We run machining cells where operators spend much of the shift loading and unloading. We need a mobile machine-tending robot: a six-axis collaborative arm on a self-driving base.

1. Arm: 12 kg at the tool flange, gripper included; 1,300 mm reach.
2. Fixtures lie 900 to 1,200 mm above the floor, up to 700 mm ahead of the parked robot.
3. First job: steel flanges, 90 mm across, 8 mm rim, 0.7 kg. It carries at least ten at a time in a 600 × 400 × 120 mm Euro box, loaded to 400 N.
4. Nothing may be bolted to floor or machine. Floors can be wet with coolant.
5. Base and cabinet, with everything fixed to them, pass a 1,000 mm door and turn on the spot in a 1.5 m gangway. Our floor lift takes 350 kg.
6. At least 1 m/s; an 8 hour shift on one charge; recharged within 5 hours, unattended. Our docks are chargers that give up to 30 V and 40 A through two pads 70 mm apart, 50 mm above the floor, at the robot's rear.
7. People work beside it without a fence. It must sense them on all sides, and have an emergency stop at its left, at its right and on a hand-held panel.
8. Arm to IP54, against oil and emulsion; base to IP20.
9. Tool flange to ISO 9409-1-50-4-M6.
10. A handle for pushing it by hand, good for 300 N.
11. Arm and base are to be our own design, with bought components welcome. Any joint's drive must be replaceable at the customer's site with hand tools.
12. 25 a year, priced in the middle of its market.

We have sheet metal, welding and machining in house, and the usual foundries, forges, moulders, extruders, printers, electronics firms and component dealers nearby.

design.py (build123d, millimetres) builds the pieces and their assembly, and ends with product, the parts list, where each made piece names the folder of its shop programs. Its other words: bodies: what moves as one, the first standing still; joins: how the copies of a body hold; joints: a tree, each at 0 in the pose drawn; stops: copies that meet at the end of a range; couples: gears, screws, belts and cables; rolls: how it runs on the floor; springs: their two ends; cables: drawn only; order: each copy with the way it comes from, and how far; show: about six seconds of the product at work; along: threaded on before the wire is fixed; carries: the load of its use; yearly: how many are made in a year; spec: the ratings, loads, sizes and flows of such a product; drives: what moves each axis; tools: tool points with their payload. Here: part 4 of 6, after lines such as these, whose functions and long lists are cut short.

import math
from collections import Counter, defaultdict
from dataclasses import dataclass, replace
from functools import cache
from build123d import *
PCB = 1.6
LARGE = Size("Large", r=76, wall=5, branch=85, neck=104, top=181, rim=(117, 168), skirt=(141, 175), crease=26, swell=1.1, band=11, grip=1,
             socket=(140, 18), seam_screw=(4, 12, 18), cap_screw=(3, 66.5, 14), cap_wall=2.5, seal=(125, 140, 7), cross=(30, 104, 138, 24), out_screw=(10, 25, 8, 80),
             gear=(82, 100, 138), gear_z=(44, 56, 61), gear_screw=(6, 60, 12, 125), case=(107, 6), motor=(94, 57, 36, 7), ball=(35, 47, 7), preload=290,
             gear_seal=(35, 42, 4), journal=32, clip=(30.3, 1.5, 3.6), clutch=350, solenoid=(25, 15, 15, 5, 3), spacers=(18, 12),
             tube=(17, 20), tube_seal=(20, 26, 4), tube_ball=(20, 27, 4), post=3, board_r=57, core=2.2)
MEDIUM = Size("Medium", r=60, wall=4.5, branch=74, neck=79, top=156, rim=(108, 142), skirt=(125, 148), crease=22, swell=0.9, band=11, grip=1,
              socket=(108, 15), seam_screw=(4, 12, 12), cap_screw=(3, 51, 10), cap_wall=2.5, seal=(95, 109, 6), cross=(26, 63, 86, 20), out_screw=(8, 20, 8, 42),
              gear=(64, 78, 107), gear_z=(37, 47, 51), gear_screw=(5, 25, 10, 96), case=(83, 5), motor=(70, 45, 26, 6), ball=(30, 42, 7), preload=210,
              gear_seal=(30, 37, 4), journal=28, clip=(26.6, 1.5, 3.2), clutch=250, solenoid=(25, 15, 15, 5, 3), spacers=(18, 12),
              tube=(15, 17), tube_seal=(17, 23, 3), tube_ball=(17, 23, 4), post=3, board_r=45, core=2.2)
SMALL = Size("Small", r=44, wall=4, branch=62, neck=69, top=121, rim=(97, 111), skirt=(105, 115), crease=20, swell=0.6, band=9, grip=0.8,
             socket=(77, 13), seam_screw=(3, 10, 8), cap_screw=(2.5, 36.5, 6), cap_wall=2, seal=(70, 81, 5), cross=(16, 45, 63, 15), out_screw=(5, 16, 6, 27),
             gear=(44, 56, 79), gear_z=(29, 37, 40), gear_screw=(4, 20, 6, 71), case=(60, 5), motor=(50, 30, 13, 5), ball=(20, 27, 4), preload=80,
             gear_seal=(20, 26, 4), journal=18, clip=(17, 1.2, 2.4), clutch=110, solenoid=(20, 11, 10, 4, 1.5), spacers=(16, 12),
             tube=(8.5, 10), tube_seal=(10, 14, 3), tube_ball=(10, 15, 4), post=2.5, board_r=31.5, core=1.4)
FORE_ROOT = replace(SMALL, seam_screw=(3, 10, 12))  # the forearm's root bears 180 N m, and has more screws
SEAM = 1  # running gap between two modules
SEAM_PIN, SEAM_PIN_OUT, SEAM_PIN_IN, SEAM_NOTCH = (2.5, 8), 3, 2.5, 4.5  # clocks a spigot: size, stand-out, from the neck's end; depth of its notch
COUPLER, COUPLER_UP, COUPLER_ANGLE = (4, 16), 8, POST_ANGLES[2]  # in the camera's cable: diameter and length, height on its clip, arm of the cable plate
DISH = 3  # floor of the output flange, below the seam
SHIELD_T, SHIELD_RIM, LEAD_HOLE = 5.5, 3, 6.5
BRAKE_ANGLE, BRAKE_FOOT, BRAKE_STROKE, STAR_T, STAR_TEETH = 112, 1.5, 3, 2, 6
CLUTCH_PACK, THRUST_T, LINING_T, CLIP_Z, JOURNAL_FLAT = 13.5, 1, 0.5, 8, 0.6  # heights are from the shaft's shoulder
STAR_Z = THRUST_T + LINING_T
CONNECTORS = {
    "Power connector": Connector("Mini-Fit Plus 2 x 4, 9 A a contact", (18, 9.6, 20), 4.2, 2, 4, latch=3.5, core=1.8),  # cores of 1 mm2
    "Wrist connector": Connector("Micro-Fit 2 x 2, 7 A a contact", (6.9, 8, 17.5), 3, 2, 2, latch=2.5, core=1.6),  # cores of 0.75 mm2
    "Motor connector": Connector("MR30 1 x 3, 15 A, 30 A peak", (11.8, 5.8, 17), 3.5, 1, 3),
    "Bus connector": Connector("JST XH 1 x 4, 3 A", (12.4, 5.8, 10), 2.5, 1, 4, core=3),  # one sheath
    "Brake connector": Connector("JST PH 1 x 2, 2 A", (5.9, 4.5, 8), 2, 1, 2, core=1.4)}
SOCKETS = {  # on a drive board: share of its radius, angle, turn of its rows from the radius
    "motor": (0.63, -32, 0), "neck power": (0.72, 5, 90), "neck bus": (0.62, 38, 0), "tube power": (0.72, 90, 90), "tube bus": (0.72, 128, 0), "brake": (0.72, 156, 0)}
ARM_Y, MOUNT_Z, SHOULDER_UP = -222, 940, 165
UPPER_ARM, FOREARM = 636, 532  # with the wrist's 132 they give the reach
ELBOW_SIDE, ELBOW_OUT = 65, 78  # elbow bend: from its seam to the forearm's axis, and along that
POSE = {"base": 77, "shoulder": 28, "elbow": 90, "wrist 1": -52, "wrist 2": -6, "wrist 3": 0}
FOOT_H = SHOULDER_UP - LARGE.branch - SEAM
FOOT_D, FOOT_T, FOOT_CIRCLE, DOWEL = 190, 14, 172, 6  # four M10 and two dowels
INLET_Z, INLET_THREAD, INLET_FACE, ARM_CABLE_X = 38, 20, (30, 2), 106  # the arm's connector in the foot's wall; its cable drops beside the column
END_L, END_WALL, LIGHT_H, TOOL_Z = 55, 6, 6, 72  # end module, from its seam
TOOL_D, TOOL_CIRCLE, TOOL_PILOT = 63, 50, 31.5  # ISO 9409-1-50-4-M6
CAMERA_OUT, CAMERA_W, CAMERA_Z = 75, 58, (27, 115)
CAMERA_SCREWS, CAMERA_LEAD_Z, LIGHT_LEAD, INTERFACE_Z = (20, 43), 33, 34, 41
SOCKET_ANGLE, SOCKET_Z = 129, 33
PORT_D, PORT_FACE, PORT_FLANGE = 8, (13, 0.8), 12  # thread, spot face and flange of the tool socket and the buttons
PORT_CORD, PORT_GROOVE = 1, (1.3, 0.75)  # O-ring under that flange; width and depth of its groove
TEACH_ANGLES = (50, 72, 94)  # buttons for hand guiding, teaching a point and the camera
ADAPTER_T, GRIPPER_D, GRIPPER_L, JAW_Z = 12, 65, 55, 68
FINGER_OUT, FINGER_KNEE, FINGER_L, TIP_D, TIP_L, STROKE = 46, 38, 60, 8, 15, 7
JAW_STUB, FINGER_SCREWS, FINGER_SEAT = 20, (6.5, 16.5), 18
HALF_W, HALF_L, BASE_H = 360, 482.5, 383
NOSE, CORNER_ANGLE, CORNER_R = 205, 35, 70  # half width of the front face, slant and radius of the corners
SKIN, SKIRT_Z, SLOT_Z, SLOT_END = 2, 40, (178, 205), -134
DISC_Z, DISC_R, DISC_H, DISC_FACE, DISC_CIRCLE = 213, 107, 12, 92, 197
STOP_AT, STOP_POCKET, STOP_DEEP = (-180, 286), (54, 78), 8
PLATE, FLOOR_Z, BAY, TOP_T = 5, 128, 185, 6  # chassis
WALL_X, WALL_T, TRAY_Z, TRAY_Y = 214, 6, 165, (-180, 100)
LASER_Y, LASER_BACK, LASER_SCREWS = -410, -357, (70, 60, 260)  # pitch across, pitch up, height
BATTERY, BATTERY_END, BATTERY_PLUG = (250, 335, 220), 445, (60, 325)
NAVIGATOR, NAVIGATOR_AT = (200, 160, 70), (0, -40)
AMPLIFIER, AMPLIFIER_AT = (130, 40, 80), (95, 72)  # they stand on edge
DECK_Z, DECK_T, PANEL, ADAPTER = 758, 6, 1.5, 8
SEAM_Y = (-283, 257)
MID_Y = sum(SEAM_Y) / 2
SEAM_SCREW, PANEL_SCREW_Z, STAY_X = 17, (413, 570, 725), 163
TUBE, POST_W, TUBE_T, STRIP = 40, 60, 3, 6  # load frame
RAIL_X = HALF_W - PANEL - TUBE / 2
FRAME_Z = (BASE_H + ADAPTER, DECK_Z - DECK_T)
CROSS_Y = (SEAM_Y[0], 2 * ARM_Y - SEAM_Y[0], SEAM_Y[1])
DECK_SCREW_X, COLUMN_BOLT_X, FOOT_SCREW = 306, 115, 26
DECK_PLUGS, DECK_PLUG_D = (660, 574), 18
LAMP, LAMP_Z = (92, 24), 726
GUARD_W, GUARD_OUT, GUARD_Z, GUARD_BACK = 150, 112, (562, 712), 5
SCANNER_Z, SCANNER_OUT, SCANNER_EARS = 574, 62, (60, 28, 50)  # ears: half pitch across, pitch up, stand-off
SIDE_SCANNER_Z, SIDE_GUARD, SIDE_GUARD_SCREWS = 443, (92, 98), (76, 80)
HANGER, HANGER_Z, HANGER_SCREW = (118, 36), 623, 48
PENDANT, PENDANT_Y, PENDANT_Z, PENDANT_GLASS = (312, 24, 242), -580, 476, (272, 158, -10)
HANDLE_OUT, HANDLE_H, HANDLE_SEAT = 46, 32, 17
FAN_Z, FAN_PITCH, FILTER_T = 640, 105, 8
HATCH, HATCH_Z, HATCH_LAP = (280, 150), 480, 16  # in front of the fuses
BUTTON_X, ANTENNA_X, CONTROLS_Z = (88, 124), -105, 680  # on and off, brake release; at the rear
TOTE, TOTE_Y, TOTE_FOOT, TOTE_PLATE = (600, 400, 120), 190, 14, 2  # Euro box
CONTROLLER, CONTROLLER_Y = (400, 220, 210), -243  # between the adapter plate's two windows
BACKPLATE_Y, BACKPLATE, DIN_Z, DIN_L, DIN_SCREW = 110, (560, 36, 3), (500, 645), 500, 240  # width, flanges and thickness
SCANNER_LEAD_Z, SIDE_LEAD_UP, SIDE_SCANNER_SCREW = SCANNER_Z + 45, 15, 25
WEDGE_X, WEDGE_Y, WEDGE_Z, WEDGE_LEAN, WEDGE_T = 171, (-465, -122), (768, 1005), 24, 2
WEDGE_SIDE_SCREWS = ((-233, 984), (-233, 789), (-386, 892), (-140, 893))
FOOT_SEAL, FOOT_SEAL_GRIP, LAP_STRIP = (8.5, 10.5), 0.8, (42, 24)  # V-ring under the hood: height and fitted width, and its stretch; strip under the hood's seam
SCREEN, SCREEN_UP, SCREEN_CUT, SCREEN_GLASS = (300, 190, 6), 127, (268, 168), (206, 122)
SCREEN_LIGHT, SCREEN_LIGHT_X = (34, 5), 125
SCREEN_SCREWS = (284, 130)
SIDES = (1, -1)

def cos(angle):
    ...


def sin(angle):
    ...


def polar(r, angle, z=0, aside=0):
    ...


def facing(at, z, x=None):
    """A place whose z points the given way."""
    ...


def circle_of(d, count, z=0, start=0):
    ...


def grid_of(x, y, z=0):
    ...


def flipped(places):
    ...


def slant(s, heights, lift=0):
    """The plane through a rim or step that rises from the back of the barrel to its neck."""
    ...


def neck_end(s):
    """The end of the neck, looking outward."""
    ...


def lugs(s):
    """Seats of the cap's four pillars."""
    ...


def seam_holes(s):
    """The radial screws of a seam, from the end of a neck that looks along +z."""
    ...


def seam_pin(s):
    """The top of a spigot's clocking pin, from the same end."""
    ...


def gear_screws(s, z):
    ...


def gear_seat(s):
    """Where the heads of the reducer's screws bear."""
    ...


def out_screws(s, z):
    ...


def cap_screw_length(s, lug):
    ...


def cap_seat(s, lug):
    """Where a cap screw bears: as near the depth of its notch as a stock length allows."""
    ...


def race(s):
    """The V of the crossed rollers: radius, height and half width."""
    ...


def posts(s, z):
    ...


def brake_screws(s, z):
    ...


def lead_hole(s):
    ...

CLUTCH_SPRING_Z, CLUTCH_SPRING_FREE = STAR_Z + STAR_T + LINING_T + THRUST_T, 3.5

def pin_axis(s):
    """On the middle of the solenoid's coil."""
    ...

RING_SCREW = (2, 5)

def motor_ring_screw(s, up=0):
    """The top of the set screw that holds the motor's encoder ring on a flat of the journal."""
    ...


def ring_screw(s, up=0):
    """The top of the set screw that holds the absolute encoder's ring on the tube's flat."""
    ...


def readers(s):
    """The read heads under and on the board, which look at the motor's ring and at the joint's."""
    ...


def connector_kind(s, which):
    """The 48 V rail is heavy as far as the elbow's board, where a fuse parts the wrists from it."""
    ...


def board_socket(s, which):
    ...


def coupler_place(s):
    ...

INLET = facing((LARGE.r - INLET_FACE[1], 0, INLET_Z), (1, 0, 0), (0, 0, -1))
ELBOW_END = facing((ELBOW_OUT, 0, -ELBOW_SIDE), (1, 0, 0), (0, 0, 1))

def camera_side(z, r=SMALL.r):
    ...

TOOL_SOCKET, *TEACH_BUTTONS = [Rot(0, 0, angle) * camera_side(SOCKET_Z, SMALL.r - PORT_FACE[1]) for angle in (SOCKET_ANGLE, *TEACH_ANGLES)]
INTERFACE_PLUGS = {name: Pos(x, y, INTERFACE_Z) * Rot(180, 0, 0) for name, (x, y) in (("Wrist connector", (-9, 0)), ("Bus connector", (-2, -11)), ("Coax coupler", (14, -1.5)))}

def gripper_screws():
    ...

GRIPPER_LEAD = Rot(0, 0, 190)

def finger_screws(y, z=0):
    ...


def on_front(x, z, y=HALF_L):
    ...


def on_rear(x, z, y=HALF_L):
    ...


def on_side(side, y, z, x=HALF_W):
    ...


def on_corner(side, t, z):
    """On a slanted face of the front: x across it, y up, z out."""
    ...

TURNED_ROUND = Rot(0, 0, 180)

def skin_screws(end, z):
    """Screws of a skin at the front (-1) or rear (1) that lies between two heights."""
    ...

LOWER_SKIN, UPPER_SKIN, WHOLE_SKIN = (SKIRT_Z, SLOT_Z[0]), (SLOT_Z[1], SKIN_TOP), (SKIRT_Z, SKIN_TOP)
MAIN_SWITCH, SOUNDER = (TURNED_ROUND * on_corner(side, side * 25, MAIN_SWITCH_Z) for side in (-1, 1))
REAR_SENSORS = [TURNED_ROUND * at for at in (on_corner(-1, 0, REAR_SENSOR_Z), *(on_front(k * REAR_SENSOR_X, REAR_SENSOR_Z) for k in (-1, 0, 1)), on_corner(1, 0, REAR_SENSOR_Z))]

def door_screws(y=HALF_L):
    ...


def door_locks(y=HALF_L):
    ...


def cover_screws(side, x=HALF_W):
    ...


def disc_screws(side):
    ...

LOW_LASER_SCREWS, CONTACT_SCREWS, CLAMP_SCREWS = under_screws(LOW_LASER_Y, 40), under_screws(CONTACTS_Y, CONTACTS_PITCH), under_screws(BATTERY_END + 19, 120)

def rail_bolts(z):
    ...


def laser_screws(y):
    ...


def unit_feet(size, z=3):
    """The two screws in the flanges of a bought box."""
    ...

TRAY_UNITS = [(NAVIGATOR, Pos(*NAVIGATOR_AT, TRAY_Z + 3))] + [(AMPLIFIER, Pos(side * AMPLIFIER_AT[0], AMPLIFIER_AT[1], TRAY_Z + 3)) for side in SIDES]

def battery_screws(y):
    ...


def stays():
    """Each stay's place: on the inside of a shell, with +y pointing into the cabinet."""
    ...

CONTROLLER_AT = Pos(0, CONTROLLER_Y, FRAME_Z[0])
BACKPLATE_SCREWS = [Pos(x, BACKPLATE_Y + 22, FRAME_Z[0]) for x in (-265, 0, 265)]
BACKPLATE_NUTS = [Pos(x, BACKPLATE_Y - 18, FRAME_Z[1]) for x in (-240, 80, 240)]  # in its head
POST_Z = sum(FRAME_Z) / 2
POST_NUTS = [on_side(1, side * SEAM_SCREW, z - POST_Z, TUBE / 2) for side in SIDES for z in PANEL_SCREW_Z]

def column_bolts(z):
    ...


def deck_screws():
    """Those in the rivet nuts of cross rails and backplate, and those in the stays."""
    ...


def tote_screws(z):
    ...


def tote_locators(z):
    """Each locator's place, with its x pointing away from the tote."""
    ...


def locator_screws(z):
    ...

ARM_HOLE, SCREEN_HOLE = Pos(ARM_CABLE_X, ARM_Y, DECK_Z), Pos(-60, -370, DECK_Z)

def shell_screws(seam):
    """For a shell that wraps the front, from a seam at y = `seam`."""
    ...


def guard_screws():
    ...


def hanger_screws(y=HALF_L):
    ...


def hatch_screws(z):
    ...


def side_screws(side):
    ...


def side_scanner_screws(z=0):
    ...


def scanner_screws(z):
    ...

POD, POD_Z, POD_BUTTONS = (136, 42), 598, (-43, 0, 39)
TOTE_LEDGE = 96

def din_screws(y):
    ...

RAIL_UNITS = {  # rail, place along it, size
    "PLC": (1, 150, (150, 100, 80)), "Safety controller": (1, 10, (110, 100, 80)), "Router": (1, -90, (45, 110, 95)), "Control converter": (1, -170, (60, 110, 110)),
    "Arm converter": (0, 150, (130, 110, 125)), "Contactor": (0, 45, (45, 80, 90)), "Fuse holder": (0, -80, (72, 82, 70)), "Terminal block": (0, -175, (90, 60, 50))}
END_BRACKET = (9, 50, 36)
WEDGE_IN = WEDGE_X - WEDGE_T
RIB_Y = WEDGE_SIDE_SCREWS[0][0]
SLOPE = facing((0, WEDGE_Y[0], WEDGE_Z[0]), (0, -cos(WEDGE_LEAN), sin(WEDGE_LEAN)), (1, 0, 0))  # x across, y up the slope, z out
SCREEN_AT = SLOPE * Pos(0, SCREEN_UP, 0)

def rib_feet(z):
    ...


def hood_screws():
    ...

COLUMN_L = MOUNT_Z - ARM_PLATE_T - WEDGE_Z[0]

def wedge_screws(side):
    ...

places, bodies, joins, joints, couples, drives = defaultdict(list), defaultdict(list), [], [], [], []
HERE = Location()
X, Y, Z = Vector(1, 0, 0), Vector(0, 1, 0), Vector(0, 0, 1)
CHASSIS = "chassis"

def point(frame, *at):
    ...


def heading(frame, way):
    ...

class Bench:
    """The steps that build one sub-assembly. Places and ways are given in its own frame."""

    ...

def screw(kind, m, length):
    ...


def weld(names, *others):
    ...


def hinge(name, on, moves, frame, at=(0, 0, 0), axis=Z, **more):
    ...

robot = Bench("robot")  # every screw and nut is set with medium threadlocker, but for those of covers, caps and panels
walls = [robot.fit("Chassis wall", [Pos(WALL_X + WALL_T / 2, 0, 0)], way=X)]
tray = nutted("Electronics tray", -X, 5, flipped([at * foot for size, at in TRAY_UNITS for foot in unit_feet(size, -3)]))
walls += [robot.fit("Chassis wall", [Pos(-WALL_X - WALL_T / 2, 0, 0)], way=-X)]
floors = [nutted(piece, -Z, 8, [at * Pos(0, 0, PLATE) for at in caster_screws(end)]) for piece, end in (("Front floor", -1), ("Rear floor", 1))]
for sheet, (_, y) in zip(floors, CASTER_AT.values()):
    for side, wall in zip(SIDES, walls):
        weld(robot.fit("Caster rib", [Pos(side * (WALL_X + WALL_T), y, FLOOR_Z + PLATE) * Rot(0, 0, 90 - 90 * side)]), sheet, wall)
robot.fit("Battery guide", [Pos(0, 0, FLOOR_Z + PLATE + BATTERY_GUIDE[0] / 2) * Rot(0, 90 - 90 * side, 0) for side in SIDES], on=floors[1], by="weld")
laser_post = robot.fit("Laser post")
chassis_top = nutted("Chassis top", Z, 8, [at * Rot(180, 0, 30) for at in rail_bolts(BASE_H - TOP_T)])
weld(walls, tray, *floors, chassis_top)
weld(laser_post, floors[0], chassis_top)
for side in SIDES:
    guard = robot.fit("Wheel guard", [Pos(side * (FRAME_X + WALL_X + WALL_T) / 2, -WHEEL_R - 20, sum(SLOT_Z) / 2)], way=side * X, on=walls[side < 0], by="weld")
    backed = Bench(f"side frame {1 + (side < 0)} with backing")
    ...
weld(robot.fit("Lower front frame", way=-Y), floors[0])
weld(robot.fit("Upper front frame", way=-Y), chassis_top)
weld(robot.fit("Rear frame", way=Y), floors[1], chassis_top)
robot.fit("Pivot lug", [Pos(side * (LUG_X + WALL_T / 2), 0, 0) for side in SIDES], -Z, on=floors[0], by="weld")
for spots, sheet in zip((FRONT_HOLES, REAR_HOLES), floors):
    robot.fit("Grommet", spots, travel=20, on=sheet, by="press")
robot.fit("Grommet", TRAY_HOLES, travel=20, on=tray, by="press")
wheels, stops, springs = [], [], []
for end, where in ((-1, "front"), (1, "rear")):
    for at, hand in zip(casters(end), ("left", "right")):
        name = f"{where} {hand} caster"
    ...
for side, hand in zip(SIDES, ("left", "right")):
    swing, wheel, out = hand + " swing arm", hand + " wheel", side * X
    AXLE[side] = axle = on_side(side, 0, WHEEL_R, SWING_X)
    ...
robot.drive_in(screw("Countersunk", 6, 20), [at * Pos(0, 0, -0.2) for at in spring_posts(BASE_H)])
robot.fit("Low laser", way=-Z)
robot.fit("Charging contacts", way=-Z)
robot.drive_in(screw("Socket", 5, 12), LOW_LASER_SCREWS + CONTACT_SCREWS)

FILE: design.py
robot.along(robot.lay("Main laser"), [0, -3, 0], [0, 0, 300])
robot.drive_in(screw("Socket", 5, 12), laser_screws(LASER_BACK + PLATE))
robot.fit("Navigation controller", [TRAY_UNITS[0][1]])
robot.fit("Wheel amplifier", [at for _, at in TRAY_UNITS[1:]])
robot.drive_in(screw("Socket", 5, 12), [at * foot for size, at in TRAY_UNITS for foot in unit_feet(size)])
robot.fit("Battery", way=Y)
robot.fit("Battery clamp", way=Y)
robot.drive_in(screw("Socket", 6, 12), battery_screws(BATTERY_END + 3))
robot.drive_in(screw("Socket", 5, 8), [at * Pos(0, 0, 3) for at in CLAMP_SCREWS])

# skins and side covers
for piece, z in (("Lower front skin", LOWER_SKIN), ("Upper front skin", UPPER_SKIN)):
    robot.fit(piece, way=-Y)
    robot.drive_in(screw("Button", 5, 8), skin_screws(-1, z))
rear = Bench("rear skin with main switch, sensors and sounder")
rear.fit("Rear skin")
rear.fit("Main switch handle", [MAIN_SWITCH], heading(MAIN_SWITCH, Z))
rear.fit("Main switch", [MAIN_SWITCH * Pos(0, 0, -SKIN)], heading(MAIN_SWITCH, -Z), travel=100)
for piece, spots in (("Rear sensor", REAR_SENSORS), ("Sounder", [SOUNDER])):
    rear.drive_in(piece, spots)
    for at in spots:
        rear.fit("Lock nut M22", [at * Pos(0, 0, -SKIN)], heading(at, -Z), travel=30)
robot.take(rear, Y)
robot.drive_in(screw("Button", 5, 8), skin_screws(1, WHOLE_SKIN))
robot.fit("Battery door", way=Y)
robot.drive_in(screw("Button", 5, 8), door_screws())
robot.drive_in("Door lock", door_locks())
for side, hand in zip(SIDES, ("left", "right")):
    cover, out, disc = Bench(hand + " cover"), side * X, on_side(side, 0, DISC_Z)
    sheet = cover.fit("Side cover", [Pos((side - 1) * (HALF_W - SKIN / 2), 0, 0)], out)
    lamp = Bench(hand + " light disc")
    diffuser = lamp.fit("Light disc", [disc], out)
    lamp.fit("Light disc board", [disc], -out, on=diffuser, by="glue")
    lamp.fit("Disc face", [disc * Pos(0, 0, DISC_H - SKIN)], out, on=diffuser, by="glue")
    cover.take(lamp, out)
    cover.drive_in(screw("Button", 3, 8), flipped([at * Pos(0, 0, -SKIN) for at in disc_screws(side)]))
    pocket = on_side(side, *STOP_AT)
    cover.fit("Stop pocket", [pocket], -out, on=sheet, by="glue")  # the bond only keeps it on the cover while that is off
    cover.step(cover.lay("Stop collar", [pocket * Pos(0, 0, -STOP_DEEP)]) + cover.lay("Stop button", [pocket * Pos(0, 0, -STOP_DEEP)]), out)
    cover.fit("Stop contacts", [pocket * Pos(0, 0, -STOP_DEEP - 3)], -out)
    robot.take(cover, out)
    robot.drive_in(screw("Button", 5, 8), cover_screws(side))

# adapter plate, arm controller and the wired backplate
robot.fit("Adapter plate")
robot.fit("Arm controller", [CONTROLLER_AT])
robot.drive_in(screw("Socket", 5, 10), [CONTROLLER_AT * at for at in unit_feet(CONTROLLER)])
wired = Bench("backplate")
sheet = wired.fit("Backplate")
wired.fit("Rivet nut M6", BACKPLATE_NUTS, travel=20, on=sheet, by="stake")
RAILS = [on_rear(0, z, BACKPLATE_Y + BACKPLATE[2]) for z in DIN_Z]
rails = wired.fit("Mounting rail", RAILS, Y)
for name, (k, x, (w, *_)) in sorted(RAIL_UNITS.items(), key=lambda unit: unit[1][1]):
    row = [(name, shift) for shift in ((-48, 0) if name == "Contactor" else (0,))]
    if name.endswith(("converter", "block")):
        beside = (w + END_BRACKET[0]) / 2
        row = [("End bracket", -beside), *row, ("End bracket", beside)]
    for piece, shift in row:
        wired.fit(piece, [RAILS[k] * Pos(x + shift, 0)], -X, travel=600, on=rails[k], by="clamp")
wired.drive_in(screw("Socket", 5, 10), din_screws(BACKPLATE_Y + BACKPLATE[2] + 1))
wired.drive_in("Nut M5", flipped(din_screws(BACKPLATE_Y)))
robot.take(wired)
robot.drive_in(screw("Socket", 5, 10), [at * Pos(0, 0, BACKPLATE[2]) for at in BACKPLATE_SCREWS], travel=20)

# load frame: MIG welded; its holes are drilled in one jig after welding, and it is then powder coated
frame, ladders = Bench("load frame"), {}
for side in SIDES:
    ladder = Bench(f"frame side {len(ladders) + 1}")
    first = ladder.fit("Frame post", [Pos(side * RAIL_X, SEAM_Y[0], POST_Z) * Rot(0, 0, 90 - 90 * side)])
    runs = [ladder.fit(piece, [facing((side * RAIL_X, MID_Y, z), Y, -X)], Y) for piece, z in (("Bottom rail", FRAME_Z[0] + TUBE / 2), ("Top rail", FRAME_Z[1] - TUBE / 2))]
    runs.append(ladder.fit("Middle strap", [Pos(side * (HALF_W - PANEL - STRIP / 2), MID_Y, PANEL_SCREW_Z[1])], Y))
    last = ladder.fit("Frame post", [Pos(side * RAIL_X, SEAM_Y[1], POST_Z) * Rot(0, 0, 90 - 90 * side)], Y)
    weld(runs, first, last)
    ladders[side] = (first, runs[1], last)
    frame.take(ladder, side * X)
    if side == 1:
        cross = frame.fit("Cross rail", [facing((0, y, FRAME_Z[1] - TUBE / 2), X, Y) for y in CROSS_Y], -X)
for k, rail in enumerate(cross):
    weld(rail, ladders[1][k], ladders[-1][k])
    frame.fit("Rivet nut M6", [Pos(side * DECK_SCREW_X, CROSS_Y[k], FRAME_Z[1]) for side in SIDES], travel=20, on=rail, by="stake")
for side in SIDES:
    for post, y in zip(ladders[side][::2], SEAM_Y):
        frame.fit("Rivet nut M6", [Pos(side * RAIL_X, y, POST_Z) * Rot(0, 0, 90 - 90 * side) * at for at in POST_NUTS], side * X, travel=20, on=post, by="stake")
robot.take(frame)
for side in SIDES:
    robot.along(robot.lay(screw("Socket", 8, 25), [at for at in rail_bolts(FRAME_Z[0] + TUBE_T) if at.position.X * side > 0]), [0, 0, 70], [side * 100, 0, 0])
robot.fit("Panel stay", stays())
robot.drive_in(screw("Socket", 6, 12), [at * Pos(0, FOOT_SCREW, FRAME_Z[0] + STRIP) for at in stays()], travel=30)

# deck, column and arm foot
deck = robot.fit("Deck")
robot.fit("Deck plug", grid_of(*DECK_PLUGS, DECK_Z), on=deck, by="press")
robot.steps.append({"put": (tape := robot.lay("Deck seal")), "in_place": "wound"})
joins.append([tape[0], deck, "glue"])
for length, spots in zip((20, 12), deck_screws()):
    robot.drive_in(screw("Countersunk", 6, length), [at * Pos(0, 0, -0.1) for at in spots])
MOUNT = Pos(0, ARM_Y, MOUNT_Z)
column = Bench("column")
plate = column.fit("Pedestal plate")
weld(tube := column.fit("Column", [Pos(0, ARM_Y, WEDGE_Z[0] + COLUMN_L / 2)]), plate)
weld(arm_plate := column.fit("Arm plate", [MOUNT]), tube)
robot.take(column)  # bedded on the deck in sealing compound
for piece, hole in (("Arm cable gland", ARM_HOLE), ("Screen cable gland", SCREEN_HOLE)):
    robot.fit(piece, [hole * Pos(0, 0, WEDGE_Z[0] - DECK_Z)], travel=40)
    robot.along(robot.lay("Gland nut", flipped([hole * Pos(0, 0, -DECK_T)])), [0, 0, -60], [0, -400, 0])
robot.drive_in(screw("Socket", 10, 30), column_bolts(WEDGE_Z[0]), travel=90)
robot.drive_in("Nut M10", flipped(column_bolts(FRAME_Z[1] - TUBE_T)), travel=50)
robot.fit("Dowel 6x24", [MOUNT * at for at in circle_of(FOOT_CIRCLE, 2, -14)], on=arm_plate, by="press")
foot = robot.fit("Arm foot", [MOUNT])
robot.drive_in(screw("Socket", 10, 30), [MOUNT * at for at in circle_of(FOOT_CIRCLE, 4, FOOT_T, 45)], travel=120)
robot.step(robot.lay("Arm connector", [MOUNT * INLET]) + robot.lay("Arm plug", [MOUNT * INLET]), X)
UNDER_HOOD = Pos(0, ARM_Y, WEDGE_Z[1] - WEDGE_T)
robot.steps.append({"put": (collar := robot.lay("Foot seal", [UNDER_HOOD])), "in_place": "opened"})
joins.append([collar[0], foot, "press"])  # it holds by its stretch

# wedge
robot.fit("Wedge rib", [Pos(side * WEDGE_IN, RIB_Y, 0) * Rot(0, 0, 90 * side) for side in SIDES])
robot.drive_in(screw("Socket", 6, 14), rib_feet(WEDGE_Z[0] + PLATE), travel=30)
wedge, back = Bench("wedge hood"), Bench("wedge back")
for bench, piece, lug, k, toward in ((wedge, "Wedge hood", "Front lug", 2, (0, -cos(WEDGE_LEAN), sin(WEDGE_LEAN))), (back, "Wedge back", "Back lug", 3, Y)):
    hood = bench.fit(piece)
    for side in SIDES:
        weld(bench.fit(lug, [facing((side * (WEDGE_IN - PLATE / 2), *WEDGE_SIDE_SCREWS[k]), X, toward)], side * X), hood)  # TIG
    if bench is wedge:  # the back half is bedded on these in sealing compound that stays soft
        bench.fit("Lap strip", [UNDER_HOOD * Pos(side * (LARGE.r + FOOT_SEAL[0] + 1.5 + LAP_STRIP[0] / 2), 0) for side in SIDES], -Z, travel=20, on=hood, by="weld")
wedge.step(wedge.lay("Touchscreen", [SCREEN_AT]) + wedge.lay("Touchscreen glass", [SCREEN_AT * Pos(0, 0, SCREEN[2] - 2)])
           + wedge.lay("Touchscreen light", [SCREEN_AT * Pos(side * SCREEN_LIGHT_X, 0, SCREEN[2] - 0.6) for side in SIDES]), heading(SLOPE, Z))
joins.extend([name, "Touchscreen-1", "glue"] for name in ("Touchscreen glass-1", "Touchscreen light-1", "Touchscreen light-2"))
wedge.drive_in(screw("Button", 3, 6), flipped([SCREEN_AT * at for at in grid_of(*SCREEN_SCREWS, -WEDGE_T)]), travel=20)
robot.take(wedge, -Y)
robot.take(back, Y)
robot.drive_in(screw("Button", 5, 10), hood_screws())
for side in SIDES:
    robot.fit("Wedge side", [Pos(side * (WEDGE_X - WEDGE_T / 2), 0, 0)], side * X)
    robot.drive_in(screw("Button", 5, 10), wedge_screws(side))


# shells and side panels
def panel_screws(spots):
    """Long ones into the rivet nuts of the posts, short ones into stays and straps."""
    in_post = lambda at: min(abs(at.position.Y - y) for y in SEAM_Y) < POST_W / 2
    robot.drive_in(screw("Button", 6, 16), [at for at in spots if in_post(at)])
    robot.drive_in(screw("Button", 6, 8), [at for at in spots if not in_post(at)])


for piece, turn, seam in (("Front shell", HERE, SEAM_Y[0]), ("Rear shell", TURNED_ROUND, -SEAM_Y[1])):
    bench = Bench(piece.lower() + " with fittings", frame=turn)
    sheet = bench.fit(piece)
    for side in SIDES:
        bench.fit("Status lamp", [on_corner(side, 0, LAMP_Z)], heading(on_corner(side, 0, 0), -Z), travel=100, on=sheet, by="glue")
    corner = on_corner(1, 0, 0)
    out = heading(corner, Z)
    bench.fit("Panel bush", flipped([corner * Pos(0, SCANNER_LEAD_Z, -PANEL)]), heading(corner, -Z), travel=20, on=sheet, by="press")
    bench.fit("Scanner guard", [corner], out)
    bench.fit("Scanner bracket", [corner], out)
    bench.drive_in(screw("Button", 5, 16), [corner * at * Pos(0, 0, GUARD_BACK + 4) for at in guard_screws()], travel=140)
    bench.drive_in("Nut M5", flipped([corner * at * Pos(0, 0, -PANEL) for at in guard_screws()]), travel=30)
    bench.step(bench.lay("Safety scanner", [corner]) + bench.lay("Scanner display", [corner]) + bench.lay("Scanner head", [corner * facing((0, SCANNER_Z + 48, SCANNER_OUT), Y)]), out)
    bench.drive_in(screw("Socket", 5, 16), [corner * at for at in scanner_screws(SCANNER_EARS[2] + 6)], travel=90)
    if turn is HERE:
        bench.fit("Panel bush", flipped([on_front(0, PENDANT_Z, HALF_L - PANEL)]), Y, travel=20, on=sheet, by="press")
        hanger = bench.fit("Pendant hanger", [on_front(0, HANGER_Z)], -Y)
        bench.drive_in(screw("Socket", 5, 16), hanger_screws(HALF_L + 7))
        bench.drive_in("Nut M5", flipped(hanger_screws(HALF_L - PANEL)), travel=30)
    else:
        bench.fit("Fan filter", [on_front(0, FAN_Z, HALF_L - PANEL)], Y)
        bench.fit("Fan", [on_front(0, FAN_Z, HALF_L - PANEL - FILTER_T)], Y)
        bench.drive_in(screw("Button", 4, 20), [on_front(0, FAN_Z) * at for at in grid_of(FAN_PITCH, FAN_PITCH)])
        for outside, inside, spots in (("Push button", "Push button contacts", BUTTON_X), ("Antenna", "Antenna nut", [ANTENNA_X])):
            bench.fit(outside, [on_front(x, CONTROLS_Z) for x in spots], -Y)
            bench.fit(inside, [on_front(x, CONTROLS_Z, HALF_L - PANEL) for x in spots], Y)
        hatch = on_front(0, HATCH_Z)
        bench.fit("Clinch nut M4", flipped([hatch * at for at in hatch_screws(-PANEL)]), Y, travel=20, on=sheet, by="press")
        lid = Bench("service hatch with filter", frame=turn)
        sheet = lid.fit("Service hatch", [hatch], -Y)
        lid.fit("Inlet filter", [hatch], Y, on=sheet, by="glue")
        bench.take(lid, -Y)
        bench.drive_in(screw("Button", 4, 8), [hatch * at for at in hatch_screws(PANEL)])
    robot.take(bench, heading(turn, -Y))
    under_handle = lambda at: turn is HERE and abs(at.position.X) < NOSE and at.position.Z > PANEL_SCREW_Z[2] - 1
    panel_screws([turn * at for at in shell_screws(seam) if not under_handle(at)])
robot.fit("Handle", [on_front(0, PANEL_SCREW_Z[2])], -Y)
robot.drive_in(screw("Socket", 6, 25), [on_front(side * STAY_X, PANEL_SCREW_Z[2], HALF_L + HANDLE_SEAT) for side in SIDES])
for side, hand in zip(SIDES, ("left", "right")):
    bench, out = Bench(hand + " panel"), side * X
    sheet = bench.fit("Side panel", [Pos((side - 1) * (HALF_W - PANEL / 2), 0, 0)], out)
    eye = on_side(side, MID_Y, SIDE_SCANNER_Z)
    bench.fit("Panel bush", flipped([eye * Pos(0, SIDE_LEAD_UP, -PANEL)]), -out, travel=20, on=sheet, by="press")
    bench.fit("Side scanner", [eye], out)
    bench.drive_in(screw("Button", 3, 6), flipped([eye * at for at in side_scanner_screws(-PANEL)]))
    bench.fit("Side guard", [eye * Rot(0, 0, 90 - 90 * side)], out)
    bench.drive_in("Tapping screw", [eye * at for at in grid_of(*SIDE_GUARD_SCREWS, 4)], travel=100)
    robot.take(bench, out)
    panel_screws(side_screws(side))

# pendant and tote
pendant = robot.lay("Pendant") + robot.lay("Pendant glass", [on_front(0, PENDANT_Z + PENDANT_GLASS[2], -PENDANT_Y - 2)])

for piece, k in (("Power key", 0), ("Pendant stop collar", 1), ("Pendant stop", 1), ("Reset key", 2)):
    pendant += robot.lay(piece, [on_front(POD_BUTTONS[k], POD_Z, 5 - PENDANT_Y)])
robot.along(pendant, [0, 0, 30], [0, -200, 0])
joins.append([pendant[0], hanger, "linked"])  # its loop only hangs in the open hook, and its bumper leans on the shell
tote_plate = robot.fit("Tote plate")
TOTE_Z = DECK_Z + TOTE_PLATE
robot.drive_in(screw("Socket", 6, 8), tote_screws(TOTE_Z))
robot.fit("Tote locator", tote_locators(TOTE_Z))
robot.drive_in(screw("Socket", 4, 14), locator_screws(TOTE_Z + 6))
tote = robot.fit("Tote", [Pos(0, TOTE_Y, TOTE_Z)], on=tote_plate, by="rests")
robot.fit("Parts tray", [Pos(0, TOTE_Y, TOTE_Z + TOTE_LEDGE)], on=tote, by="rests")


# the arm
def onto(s):
    """From a module to the one whose output is screwed into its neck."""
    return neck_end(s) * Pos(0, 0, SEAM)


J1 = MOUNT * Pos(0, 0, FOOT_H + SEAM) * Rot(0, 0, POSE["base"])
J2 = J1 * onto(LARGE) * Rot(0, 0, -POSE["shoulder"])
J3 = J2 * Pos(UPPER_ARM, 0, LARGE.branch - MEDIUM.branch) * Rot(0, 0, 180)
ELBOW = J3 * Pos(0, 0, -SEAM) * Rot(0, 0, 180 - POSE["elbow"])
J4 = ELBOW * Pos(FOREARM, 0, SMALL.branch - ELBOW_SIDE) * Rot(0, 180, 0)
J5 = J4 * Rot(0, 0, POSE["wrist 1"]) * onto(SMALL).inverse()
J6 = J5 * Rot(0, 0, POSE["wrist 2"] - 90) * onto(SMALL).inverse()
TOOL = J6 * Rot(0, 0, 180 + POSE["wrist 3"]) * Pos(0, 0, -SEAM) * Rot(180, 0, 0)

RATINGS = {  # ratio; rated and peak N m at the joint, from the motor's torque x ratio x 0.8, within what the gear bears
    LARGE: (120, 280, 350), MEDIUM: (100, 140, 204), SMALL: (100, 44, 54)}
MODULES = {  # size, frame, body of the housing, body of the output, the neck that the output is screwed into, sense of the joint's angle, range, speed
    "base": (LARGE, J1, "shoulder link", CHASSIS, MOUNT * Pos(0, 0, FOOT_H), 1, 270, 60),  # slow enough for 50 N m to stop it within 1 s
    "shoulder": (LARGE, J2, "upper arm", "shoulder link", J1 * neck_end(LARGE), -1, 180, 120),
    "elbow": (MEDIUM, J3, "upper arm", "forearm", ELBOW, -1, 166, 180),
    "wrist 1": (SMALL, J4, "forearm", "wrist link 1", J5 * neck_end(SMALL), 1, 180, 180),
    "wrist 2": (SMALL, J5, "wrist link 1", "wrist link 2", J6 * neck_end(SMALL), 1, 180, 180),
    "wrist 3": (SMALL, J6, "wrist link 2", "tool", TOOL * Rot(180, 0, 0), 1, 270, 180)}


def pin_spigot(bench, s, end, spigot):
    at = end * seam_pin(s)
    bench.fit("Dowel {}x{}".format(*SEAM_PIN), [at * Pos(0, 0, -SEAM_PIN[1])], heading(at, Z), travel=20, on=spigot, by="press")


def joint_module(name):
    """Builds one joint on the bench, from the motor outward, with its own leads through its tube, and leaves its cap off.
    Nothing that wears is glued on: brake, encoders, reducer and bearings come off again."""
    s, frame, link, output, neck, sense, limit, speed = MODULES[name]
    n, spin, slip, carried = s.name + " ", name + " rotor", name + " clutch", name in ("base", "shoulder")
    turned = frame.inverse() * neck * Pos(0, 0, SEAM)  # the output side stands as its neck does
    bench = Bench(name + " joint", link, frame)
    case = bench.fit(n + "motor case")
    stator = bench.fit(n + "stator", on=case, by="glue")
    rotor = Bench(name + " rotor with bearings", spin, frame)
    shaft = rotor.fit(n + "rotor shaft")
    seat = [Pos(0, 0, s.shaft_end - s.tube_ball[2])]
    tube_rings = rotor.lay(n + "tube bearing inner ring", seat, output) + rotor.lay(n + "tube bearing outer ring", seat)
    rotor.step(tube_rings)  # the press bears on its outer ring, and the bare shaft stands on its front end
    joins.append([tube_rings[1], shaft, "press"])
    magnets = rotor.fit(n + "rotor", on=shaft, by="glue")
    rotor.fit(n + "tube seal", [Pos(0, 0, s.gear_z[0])], -Z, on=shaft, by="press")
    races = []
    for z, way in ((s.front, -Z), (s.rear, Z)):
        rings = rotor.lay(n + "bearing inner ring", [Pos(0, 0, z)]) + rotor.lay(n + "bearing outer ring", [Pos(0, 0, z)], link)
        rotor.step(rings, way)
        joins.append([rings[0], shaft, "press"])
        races.append(rings[1])
    bench.take(rotor)
    joins.append([races[0], case, "press"])
    bench.fit(n + "wave washer", [Pos(0, 0, s.rear + s.ball[2])])
    shield = bench.fit(n + "end shield")
    bench.drive_in(n + "board post", posts(s, s.shield))
    bench.fit(n + "gear seal", [Pos(0, 0, s.gear_z[2] + 0.5)], -Z, on=case, by="press")
    wave = bench.fit(n + "wave generator", way=-Z, body=spin, on=shaft, by="press")  # the press bears on its hub and on the shaft's rear end
    cup = bench.lay(n + "flexspline", [turned], output)
    bench.step(cup + bench.lay(n + "circular spline") + bench.lay(n + "output bearing") + bench.lay(n + "output ring", [turned], output), -Z)
    pack = [bench.fit(n + piece, [Pos(0, 0, s.pack + z)], body=slip if piece == "brake star" else spin) for piece, z in (
        ("thrust washer", 0), ("friction washer", STAR_Z - LINING_T), ("brake star", STAR_Z), ("friction washer", STAR_Z + STAR_T),
        ("thrust washer", CLUTCH_SPRING_Z - THRUST_T), ("clutch spring", CLUTCH_SPRING_Z), ("retaining ring", CLIP_Z))]
    bench.fit(n + "motor encoder ring", body=spin)
    bench.drive_in(screw("Set", *RING_SCREW), [motor_ring_screw(s)], spin, travel=12)
    bench.fit("Lead bush", [lead_hole(s)], on=shield, by="press")
    housing = bench.fit(n + "housing")
    bench.drive_in(screw("Socket", *s.gear_screw[:2]), flipped(gear_screws(s, gear_seat(s))), travel=100)
    brake, catch = Rot(0, 0, BRAKE_ANGLE) * Pos(0, 0, s.shield), name + " brake"
    bench.step(solenoid := bench.lay(n + "brake solenoid", [brake]) + bench.lay(n + "brake pin", [brake], catch))
    bench.drive_in(screw("Socket", s.post, 6), brake_screws(s, s.shield + BRAKE_FOOT))
    bench.fit(n + "lip seal", way=-Z, on=housing, by="press")
    hub = Bench(name + " output", output, frame * turned)
    flange = hub.fit(n + "output flange")
    tube = hub.fit(n + "cable tube", [turned.inverse()], on=flange, by="press")
    hub.fit(n + "cable bush", flipped([Pos(0, 0, -DISH)]), -Z, on=flange, by="press")
    pin_spigot(hub, s, Pos(0, 0, -SEAM), flange)
    bench.take(hub, -Z)  # a sleeve from the open cap end backs the tube bearing's inner ring, until the flange seats
    joins.append([tube_rings[0], tube, "press"])
    bench.drive_in(screw("Socket", *s.out_screw[:2]), flipped([turned * at for at in out_screws(s, -DISH)]), output)
    card = Bench(name + " board with readers and connectors", link, frame)
    board = card.fit(n + "drive board", [Pos(0, 0, s.board)])
    for at in readers(s):
        card.fit("Encoder reader", [at], heading(at, Z), on=board, by="solder")
    for which in SOCKETS:
        card.fit(connector_kind(s, which), [board_socket(s, which)], on=board, by="solder")
    bench.take(card)
    bench.fit(n + "joint encoder ring", body=output)
    bench.drive_in(screw("Set", *RING_SCREW), [ring_screw(s)], output, travel=8)
    bench.drive_in(n + "plate post", posts(s, s.board + PCB))
    keeper = bench.fit(n + "cable plate", [Pos(0, 0, s.plate)])
    bench.fit(n + "cable bush", [Pos(0, 0, s.plate + 1)], on=keeper, by="press")
    bench.drive_in(screw("Socket", s.post, 6), posts(s, s.plate + 1))
    bench.fit("Coax coupler", [coupler_place(s)], on=keeper, by="glue")
    bench.fit(n + "cap gasket", [Location(slant(s, s.rim))], on=housing, by="glue")
    ratio, rated, peak = RATINGS[s]
    on, moves = (output, link) if carried else (link, output)
    hinge(name, on, moves, frame, (0, 0, race(s)[1]), sense * Z, range=[-limit - POSE[name], limit - POSE[name]])  # the controller keeps the arm off the cabinet and off itself
    hinge(spin, link, spin, frame, (0, 0, s.stack), sense * Z)
    hinge(slip, spin, slip, frame, (0, 0, s.pack + STAR_Z + STAR_T / 2), holds_by=[pack[3], pack[2]])
    pin = frame * brake * pin_axis(s)
    joints.append({"name": catch, "type": "slide", "on": link, "moves": catch, "at": point(pin, 0, 0, 4), "axis": heading(pin, -Z), "range": [0, BRAKE_STROKE], "holds_by": solenoid})
    stops.extend({"joint": catch, "at": end, "between": solenoid[::-1]} for end in (0, BRAKE_STROKE))
    couples.append({"follows": spin, "drive": name, "ratio": ratio if carried else -ratio, "between": [wave, cup[0]], "unit": True})
    drives.append({"joint": name, "by": [stator, magnets], "rated": rated, "peak": peak, "speed": speed, "brake": True})
    return bench, housing


def close_cap(name):
    """Once the neighbour's leads are drawn up through the neck and plugged in."""
    s, frame, link = MODULES[name][:3]
    robot.fit(s.name + " cap", [frame], heading(frame, Z), link)
    for lug in lugs(s):
        robot.drive_in(screw("Socket", s.cap_screw[0], cap_screw_length(s, lug)), [frame * cap_seat(s, lug)], link, travel=80)


def close_seam(s, end, body, neck, bonded=None):
    """The radial screws of a seam, and the ring that is stretched over them. A link tube's spigot is also set in retaining compound, so that it can't fret."""
    robot.drive_in(screw("Countersunk", *s.seam_screw[:2]), [end * at for at in seam_holes(s)], body, travel=20)
    band = robot.lay(s.name + " seam ring", [end], body)
    robot.steps.append({"put": band, "in_place": "opened"})
    joins.append([band[0], neck, "press"])  # it holds by its stretch
    if bonded:
        joins.append([bonded, neck, "glue"])


def pinned_tube(piece, body, *ends):
    """A link tube with a clocking pin in each spigot; an end is a size and its neck."""
    bench = Bench(piece.lower() + " with pins", body)
    tube = bench.fit(piece, [ends[0][1]])
    for s, end in ends:
        pin_spigot(bench, s, end, tube)
    robot.take(bench, heading(ends[0][1], Z))
    return tube


module, shoulder_housing = joint_module("base")
robot.take(module)
close_seam(LARGE, MOUNT * Pos(0, 0, FOOT_H), CHASSIS, foot)
module, housing = joint_module("shoulder")
robot.take(module, heading(J2, Z))
close_seam(LARGE, J1 * neck_end(LARGE), "shoulder link", shoulder_housing)
close_cap("base")
link = pinned_tube("Upper arm tube", "upper arm", (LARGE, J2 * neck_end(LARGE)), (MEDIUM, J3 * neck_end(MEDIUM)))
close_seam(LARGE, J2 * neck_end(LARGE), "upper arm", housing, link)
module, housing = joint_module("elbow")
robot.take(module, heading(J2, X))
close_seam(MEDIUM, J3 * neck_end(MEDIUM), "upper arm", housing, link)
close_cap("shoulder")
close_cap("elbow")
bend = robot.fit("Elbow bend", [ELBOW], heading(J3, -Z), "forearm")
close_seam(MEDIUM, ELBOW, "forearm", bend)
link = pinned_tube("Forearm tube", "forearm", (SMALL, ELBOW * ELBOW_END), (SMALL, J4 * neck_end(SMALL)))
close_seam(FORE_ROOT, ELBOW * ELBOW_END, "forearm", bend, link)
for name in ("wrist 1", "wrist 2", "wrist 3"):
    module, housing = joint_module(name)
    robot.take(module, heading(module.frame, -X))
    close_seam(SMALL, module.frame * neck_end(SMALL), module.body, housing, link if name == "wrist 1" else None)
    close_cap(name)

# end module with camera, and the gripper
head = Bench("end module with camera", "tool", TOOL)
end_module = head.fit("End module")
head.fit("Light ring board", [Pos(0, 0, END_L)], on=end_module, by="glue")
head.fit("Light ring", on=end_module, by="glue")
tool_flange = head.fit("Tool flange")
head.drive_in(screw("Socket", 5, 16), flipped(circle_of(TOOL_CIRCLE, 4, END_L - END_WALL, 22.5)), travel=80)
interface = head.fit("Tool interface", way=-Z, on=end_module, by="glue")
for piece, at in INTERFACE_PLUGS.items():
    head.fit(piece, [at], -Z, on=interface, by="glue" if piece == "Coax coupler" else "solder")
camera_housing = head.fit("Camera housing", way=X)
head.drive_in(screw("Socket", 4, 14), [camera_side(z, SMALL.r + 7) for z in CAMERA_SCREWS], travel=80)
head.fit("Blanking plug", [camera_side(CAMERA_SCREWS[1], CAMERA_OUT + CAMERA_W / 2)], X, on=camera_housing, by="press")
head.fit("Camera", on=camera_housing, by="glue")
head.fit("Camera window", [Pos(0, 0, CAMERA_Z[1] - 2)], on=camera_housing, by="glue")
head.drive_in("Port seal", [at * Pos(0, 0, PORT_GROOVE[1] / 2) for at in (TOOL_SOCKET, *TEACH_BUTTONS)])
head.step(head.lay("Tool socket", [TOOL_SOCKET]) + head.lay("Tool plug", [TOOL_SOCKET]), heading(TOOL_SOCKET, Z))
head.drive_in("Teach button", TEACH_BUTTONS)
robot.take(head, heading(TOOL, Z))
close_seam(SMALL, TOOL * Rot(180, 0, 0), "tool", end_module)

FLANGE = TOOL * Pos(0, 0, TOOL_Z)
GRIPPER = FLANGE * Pos(0, 0, ADAPTER_T)
ahead = heading(TOOL, Z)
robot.fit("Dowel 6x10", [FLANGE * Pos(TOOL_CIRCLE / 2, 0, -7)], ahead, "tool", on=tool_flange, by="press")
robot.fit("Gripper adapter", [FLANGE], ahead, "tool")
robot.drive_in(screw("Socket", 6, 14), [FLANGE * at for at in circle_of(TOOL_CIRCLE, 4, ADAPTER_T - 6.5, 45)], "tool")
hand = Bench("gripper with fingers", "tool", GRIPPER)
JAWS = {"jaw 1": HERE, "jaw 2": TURNED_ROUND}
gripper, jaws = hand.lay("Gripper body") + hand.lay("Gripper guide"), [hand.lay("Gripper jaw", [at], name)[0] for name, at in JAWS.items()]
hand.step(gripper + jaws + hand.lay("Gripper plug", [GRIPPER_LEAD]))
for (name, at), jaw in zip(JAWS.items(), jaws):
    finger = hand.fit("Finger", [at * Pos(0, 0, JAW_Z)], body=name)
    hand.drive_in("Washer M4", [at * seat for seat in finger_screws(FINGER_SEAT, JAW_Z)], name)
    hand.drive_in(screw("Socket", 4, 14), [at * seat for seat in finger_screws(FINGER_SEAT + 0.8, JAW_Z)], name)
    hand.fit("Finger tip", [at * Pos(0, FINGER_OUT, JAW_Z + FINGER_L)], body=name, on=finger, by="glue")
    joints.append({"name": name, "type": "slide", "on": "tool", "moves": name, "at": point(GRIPPER * at, 0, 6, JAW_Z - 5), "axis": heading(GRIPPER * at, Y), "range": [0, STROKE]})
    stops += [{"joint": name, "at": end, "between": [jaw, gripper[1]]} for end in (0, STROKE)]
drives.append({"joint": "jaw 1", "by": [gripper[1], jaws[0]], "rated": 100, "peak": 140, "speed": 50, "brake": True})  # the sum of both jaws
couples.append({"follows": "jaw 2", "drive": "jaw 1", "ratio": 1, "between": jaws[::-1], "unit": True})
robot.take(hand, ahead)
robot.drive_in(screw("Button", 3, 25), [FLANGE * at for at in gripper_screws()], "tool", travel=35)


# Supply rails
#   battery 25.6 V, 150 Ah, 100 A (200 A for 10 s) -> main switch -> navigation controller, in 25 mm2. Its on and off relay and fuses feed the
#   wheel amplifiers (25 A each, 60 A peak, 4 mm2), both lasers, the rear sensors, the sounder, the light discs and, in 25 mm2, the fuse holder in the cabinet.
#   The charging contacts (40 A, 6 mm2) are dead until its charge relay finds the dock
#   drives: 25.6 V, 80 A fuse -> two safety contactors in series -> arm converter (64 A), all in 16 mm2; 48 V, 31 A in 6 mm2 -> arm controller,
#   which shares out those 31 A -> 4 x 1 mm2 a pole through the boards of base and shoulder to the elbow's -> 12 A fuse -> 2 x 0.75 mm2 a pole to wrists and tool
#   logic, never cut by a stop: 25.6 V, 15 A fuse -> control converter, 24 V, 10 A -> terminal block: PLC, safety controller, router, screens, scanners,
#   lamps, fan, and the arm controller with the pendant; from there, with the CAN pair and behind 2 A, to every drive board's controller and encoders
# Drivers and inputs
#   each joint's motor (18, 16 or 4 A at its peak torque): the bridge on its drive board, by three leads of 1.5 or 0.5 mm2
#   its 24 V brake: that board's brake switch, which pulses the 48 V rail at half duty, by the brake leads
#   both encoders of a joint: read heads soldered to that board. The absolute ring tells the motor's turn, and the motor ring's index the zero within it.
#   The board stores the whole turns of a joint; its brake opens only while the board counts
#   each wheel motor with its brake and encoder: a wheel amplifier, by one hybrid cable; the rear brake release button frees both wheels for pushing
#   each wheel amplifier: its speed command from the navigation controller, by a CAN lead (grey); its safe torque off, in two channels, straight from
#   the safety controller, by a lead of its own (yellow). Without both channels it has no torque, and its motor's brake is shut
#   camera: its pictures go to the arm controller by a coaxial cable that is plugged under each cap and in the end module
#   camera light, light ring, teach buttons and gripper: plugged into the tool interface at the end of the harness, 24 V, 1.5 A at the socket
#   side stop buttons (yellow leads) and pendant stop: two channels each into the safety controller. The drives brake at once,
#   and after 1 s it drops both contactors and both amplifiers' safe torque off; the pin brakes and the wheel brakes then fall in
#   main laser and scanners: two channels each into the safety controller, for a protective stop that the drives hold under power, and go on from.
#   It lets the wheels have torque only while the arm is stowed, and the arm move only while they have none
#   five rear sensors, on one CAN lead, and the sounder: the navigation controller. It backs at 0.3 m/s at most, and sounds while it does
# Each joint is an exchange unit with the leads through its tube, which are pinned on the bench; no plug has to pass a tube in the arm. Their far ends plug
# into the neighbour's board under its cap, into the tool interface, or into the foot's socket by its insert. The elbow also carries the upper arm's leads.
cables = []
BEND = 3.05  # radius of a cable's bends, in diameters


def cable(d, *legs, finish="black rubber", bend=BEND):
    """A cable along straight runs with rounded corners. A leg is a body, a frame and its corners in that frame."""
    corners = [(body, (frame * Pos(Vector(at))).position) for body, frame, *run in legs for at in run]
    runs = [b - a for (_, a), (_, b) in zip(corners, corners[1:])]
    through = [(*corners[0], runs[0])]
    for (body, at), a, b in zip(corners[1:-1], runs, runs[1:]):
        reach = bend * d * math.tan(math.radians(a.get_angle(b) / 2))
        through += [(body, at - a.normalized() * reach, a), (body, at + b.normalized() * reach, b)] if reach > 0.3 else [(body, at, a)]
    through.append((*corners[-1], runs[-1]))
    cables.append({"d": d, "finish": finish, "through": [[body, [round(v, 2) for v in at], [round(v, 4) for v in way.normalized()]] for body, at, way in through]})


def wire(d, *corners, finish="black rubber"):
    cable(d, (CHASSIS, HERE, *corners), finish=finish)


RED, YELLOW, BUS_GREY = "red rubber", "yellow rubber", "grey rubber"
COAX = 2


def pair(d, apart, *corners):
    """Plus and minus as single cores, side by side."""
    for side, finish in zip(SIDES, (RED, "black rubber")):
        wire(d, *(Vector(at) + Vector(apart) * side / 2 for at in corners), finish=finish)


# in the arm
def arch(d, *heights):
    """The level at which a cable runs that rises from these heights."""
    return max(heights) + BEND * d + 0.2


def riser(s):
    """The radius at which cables pass the board's edge."""
    return (s.board_r + s.r - s.wall + 1) / 2


def passage(name, way, strand):
    """Where a strand of the harness passes through a joint's tube, or down its barrel to the neck: its place in plan, and its offset at the far end.
    A strand is the bus cable, the camera's cable, or a power core by its row and its place in the row."""
    s = MODULES[name][0]
    bore = s.tube[1] / 2 - 1
    if strand == "bus":
        return polar(0.55 * bore, 205) if way == "tube" else polar(riser(s), 19), 6
    if strand == "camera":
        return polar(0.65 * bore if way == "tube" else riser(s), COUPLER_ANGLE), -6
    d, (row, pole) = CONNECTORS[connector_kind(s, way + " power")].core, strand
    return polar((0.4 * bore if way == "tube" else riser(s)) - row * d, SOCKETS[way + " power"][1], 0, pole * d), -row * d


OUTLETS = {"base": FOOT_H - INLET_Z, "elbow": ELBOW_SIDE, "wrist 3": 8}  # how far the harness runs on straight, beyond a joint's seam


def harness_leg(name, way, strand):
    """From a drive board's connector, or the coupler, over the cable plate and out through the joint's tube, or over the board's edge and down to the neck."""
    s, frame, link, output = MODULES[name][:4]
    down, shift = passage(name, way, strand)
    over = s.plate + 2
    if strand == "camera":
        start = [point(coupler_place(s), COUPLER[1] / 2 * (1 if way == "neck" else -1), 0, COUPLER_UP)]
        high = start[0][2]
    else:
        which = way + (" bus" if strand == "bus" else " power")
        plug, (row, pole) = CONNECTORS[connector_kind(s, which)], (0, 0) if strand == "bus" else strand
        mouth = (board_socket(s, which) * Pos(pole * plug.pitch, -row * plug.pitch, plug.size[2])).position
        high = arch(plug.core, mouth.Z, over) + (0.5 + (row if way == "tube" else -row)) * plug.core * (strand != "bus")
        start = [mouth, (mouth.X, mouth.Y, high)]
    if way == "neck":
        return [(link, frame, *start, down + Z * high, down + Z * (s.branch + shift))]
    beyond = CAMERA_LEAD_Z if (name, strand) == ("wrist 3", "camera") else OUTLETS.get(name, s.socket[1] / 2) + shift * (name in ("base", "elbow"))
    return [(link, frame, *start, down + Z * high), (output, frame, down - Z * (SEAM + beyond))]


def backward(legs):
    return [(body, frame, *run[::-1]) for body, frame, *run in legs[::-1]]


def from_inlet(strand):
    """From the back of the arm's connector to under the base joint's tube."""
    end = (MOUNT.inverse() * J1 * Pos(harness_leg("base", "tube", strand)[1][2])).position
    return [(CHASSIS, MOUNT, (INLET.position.X - 12, end.Y * 0.7, end.Z))]


def into_interface(strand):
    """From the last joint's tube to its plug on the tool interface."""
    if strand == "camera":
        return [("tool", TOOL * INTERFACE_PLUGS["Coax coupler"], (-COUPLER[1] / 2, 0, COUPLER_UP))]
    kind, (row, pole) = ("Bus connector", (0, 0)) if strand == "bus" else ("Wrist connector", strand)
    plug = CONNECTORS[kind]
    return [("tool", TOOL * INTERFACE_PLUGS[kind], *((pole * plug.pitch, row * plug.pitch, plug.size[2] + up) for up in (5, 0)))]

CHAIN = (("base", "tube", "neck"), ("shoulder", "tube", "neck"), *((name, "neck", "tube") for name in ("elbow", "wrist 1", "wrist 2", "wrist 3")))  # ways in and out
for before, after in zip((None, *CHAIN), (*CHAIN, None)):
    name, way = after[:2] if after else before[::2]
    plug = CONNECTORS[connector_kind(MODULES[name][0], way + " power")]
    cores = {(row, pole - (plug.poles - 1) / 2): (plug.core, RED if row < 0 else "black rubber") for row in (-0.5, 0.5) for pole in range(plug.poles)}
    for strand, (d, finish) in {"bus": (CONNECTORS["Bus connector"].core, BUS_GREY), "camera": (COAX, "black rubber"), **cores}.items():
        legs = (harness_leg(*before[::2], strand) if before else from_inlet(strand)) + (backward(harness_leg(*after[:2], strand)) if after else into_interface(strand))
        cable(d, *legs, finish=finish)
cable(COAX, ("tool", TOOL, point(INTERFACE_PLUGS["Coax coupler"], COUPLER[1] / 2, 0, COUPLER_UP), (CAMERA_OUT, -1.5, CAMERA_LEAD_Z), (CAMERA_OUT, -1.5, CAMERA_Z[1] - 56)))
for s, frame, link, *_ in MODULES.values():
    plug, angle = CONNECTORS["Motor connector"], SOCKETS["motor"][1]
    for pole in (-1, 0, 1):
        mouth = (board_socket(s, "motor") * Pos(pole * plug.pitch, 0, plug.size[2])).position
        root, edge = polar(s.lead_r, angle) + polar(0.58 * s.core, angle + 120 * pole), polar(s.board_r + s.core, angle, 0, pole * s.core)
        low, high = arch(s.core, s.shield + 1), arch(s.core, mouth.Z) + (1 - pole) * s.core
        cable(s.core, (link, frame, root + Z * (s.shield - SHIELD_T - 1), root + Z * low, edge + Z * low, edge + Z * high, (mouth.X, mouth.Y, high), mouth), finish="blue rubber")
    plug = CONNECTORS["Brake connector"]
    for side, finish in zip(SIDES, (RED, "black rubber")):
        mouth = (board_socket(s, "brake") * Pos(side * plug.pitch / 2, 0, plug.size[2])).position
        tail, high = s.star_r + 1 + s.solenoid[0], arch(plug.core, mouth.Z + 1.5)
        if tail > s.board_r + 3:  # the leads leave its top, or else its back
            run = [(tail - 2, s.shield + s.solenoid[2]), (tail - 2, high)]
        else:
            run = [(tail, s.shield + 6), (riser(s), s.shield + 6), (riser(s), high)]
        cable(plug.core, (link, frame, *(polar(r, BRAKE_ANGLE, z, side) for r, z in run), (mouth.X, mouth.Y, high), mouth), finish=finish)
cable(2, ("tool", TOOL, (14, 5, INTERFACE_Z), (14, 5, CAMERA_LEAD_Z), (30, 1.5, CAMERA_LEAD_Z), (CAMERA_OUT, 1.5, CAMERA_LEAD_Z), (CAMERA_OUT, 1.5, CAMERA_Z[1] - 56)))
for angle in (SOCKET_ANGLE, *TEACH_ANGLES):
    cable(2, ("tool", TOOL * Rot(0, 0, angle), (13, 0, INTERFACE_Z), (13, 0, SOCKET_Z), (SMALL.r - PORT_FACE[1] - 9, 0, SOCKET_Z)))
cable(1.5, ("tool", TOOL, (-18, 0, INTERFACE_Z + 3), (-LIGHT_LEAD, 0, INTERFACE_Z + 3), (-LIGHT_LEAD, 0, END_L + PCB)))
cable(4, ("tool", TOOL * TOOL_SOCKET, (25.5, 0, 13), (98, 0, 17)), ("tool", GRIPPER * GRIPPER_LEAD, (44, 2, 47), (36.5, 2, 5)), finish="#6f8fd0 rubber", bend=6)

# in the base
NAV_Y, NAV_Z, NAV_FRONT = NAVIGATOR_AT[1], TRAY_Z + 11 + NAVIGATOR[2], NAVIGATOR_AT[1] - NAVIGATOR[1] / 2
AMP_Y, AMP_Z = AMPLIFIER_AT[1], TRAY_Z + 11 + AMPLIFIER[2]
plug_x, plug_y, plug_z = BATTERY_PLUG[0] + 18, BATTERY_END + 11, BATTERY_PLUG[1]
NAV_X, BESIDE = NAVIGATOR[0] / 2, BATTERY[0] / 2 + 15
wire(10, (plug_x, plug_y, plug_z + 6), (BESIDE + 20, plug_y, plug_z + 6), (BESIDE + 20, 330, 298), point(MAIN_SWITCH, 0, 18, -130), point(MAIN_SWITCH, 0, 18, -SKIN - 50), finish=RED)
wire(10, point(MAIN_SWITCH, 0, -18, -SKIN - 50), point(MAIN_SWITCH, 0, -18, -130), (175, 290, 262), (175, 10, 340), (6, 10, 340), (6, NAV_Y - 6, 325), (6, NAV_Y, NAV_Z), finish=RED)
wire(10, (plug_x, plug_y, plug_z - 6), (BESIDE, plug_y, plug_z - 6), (BESIDE, 30, plug_z), (-6, 30, plug_z), (-6, NAV_Y, plug_z), (-6, NAV_Y, NAV_Z))
wire(6, (20, NAV_Y, NAV_Z), (20, NAV_Y, 300), (20, -200, 300), (5, -290, LASER_SCREWS[2]), (5, LASER_BACK, LASER_SCREWS[2]))
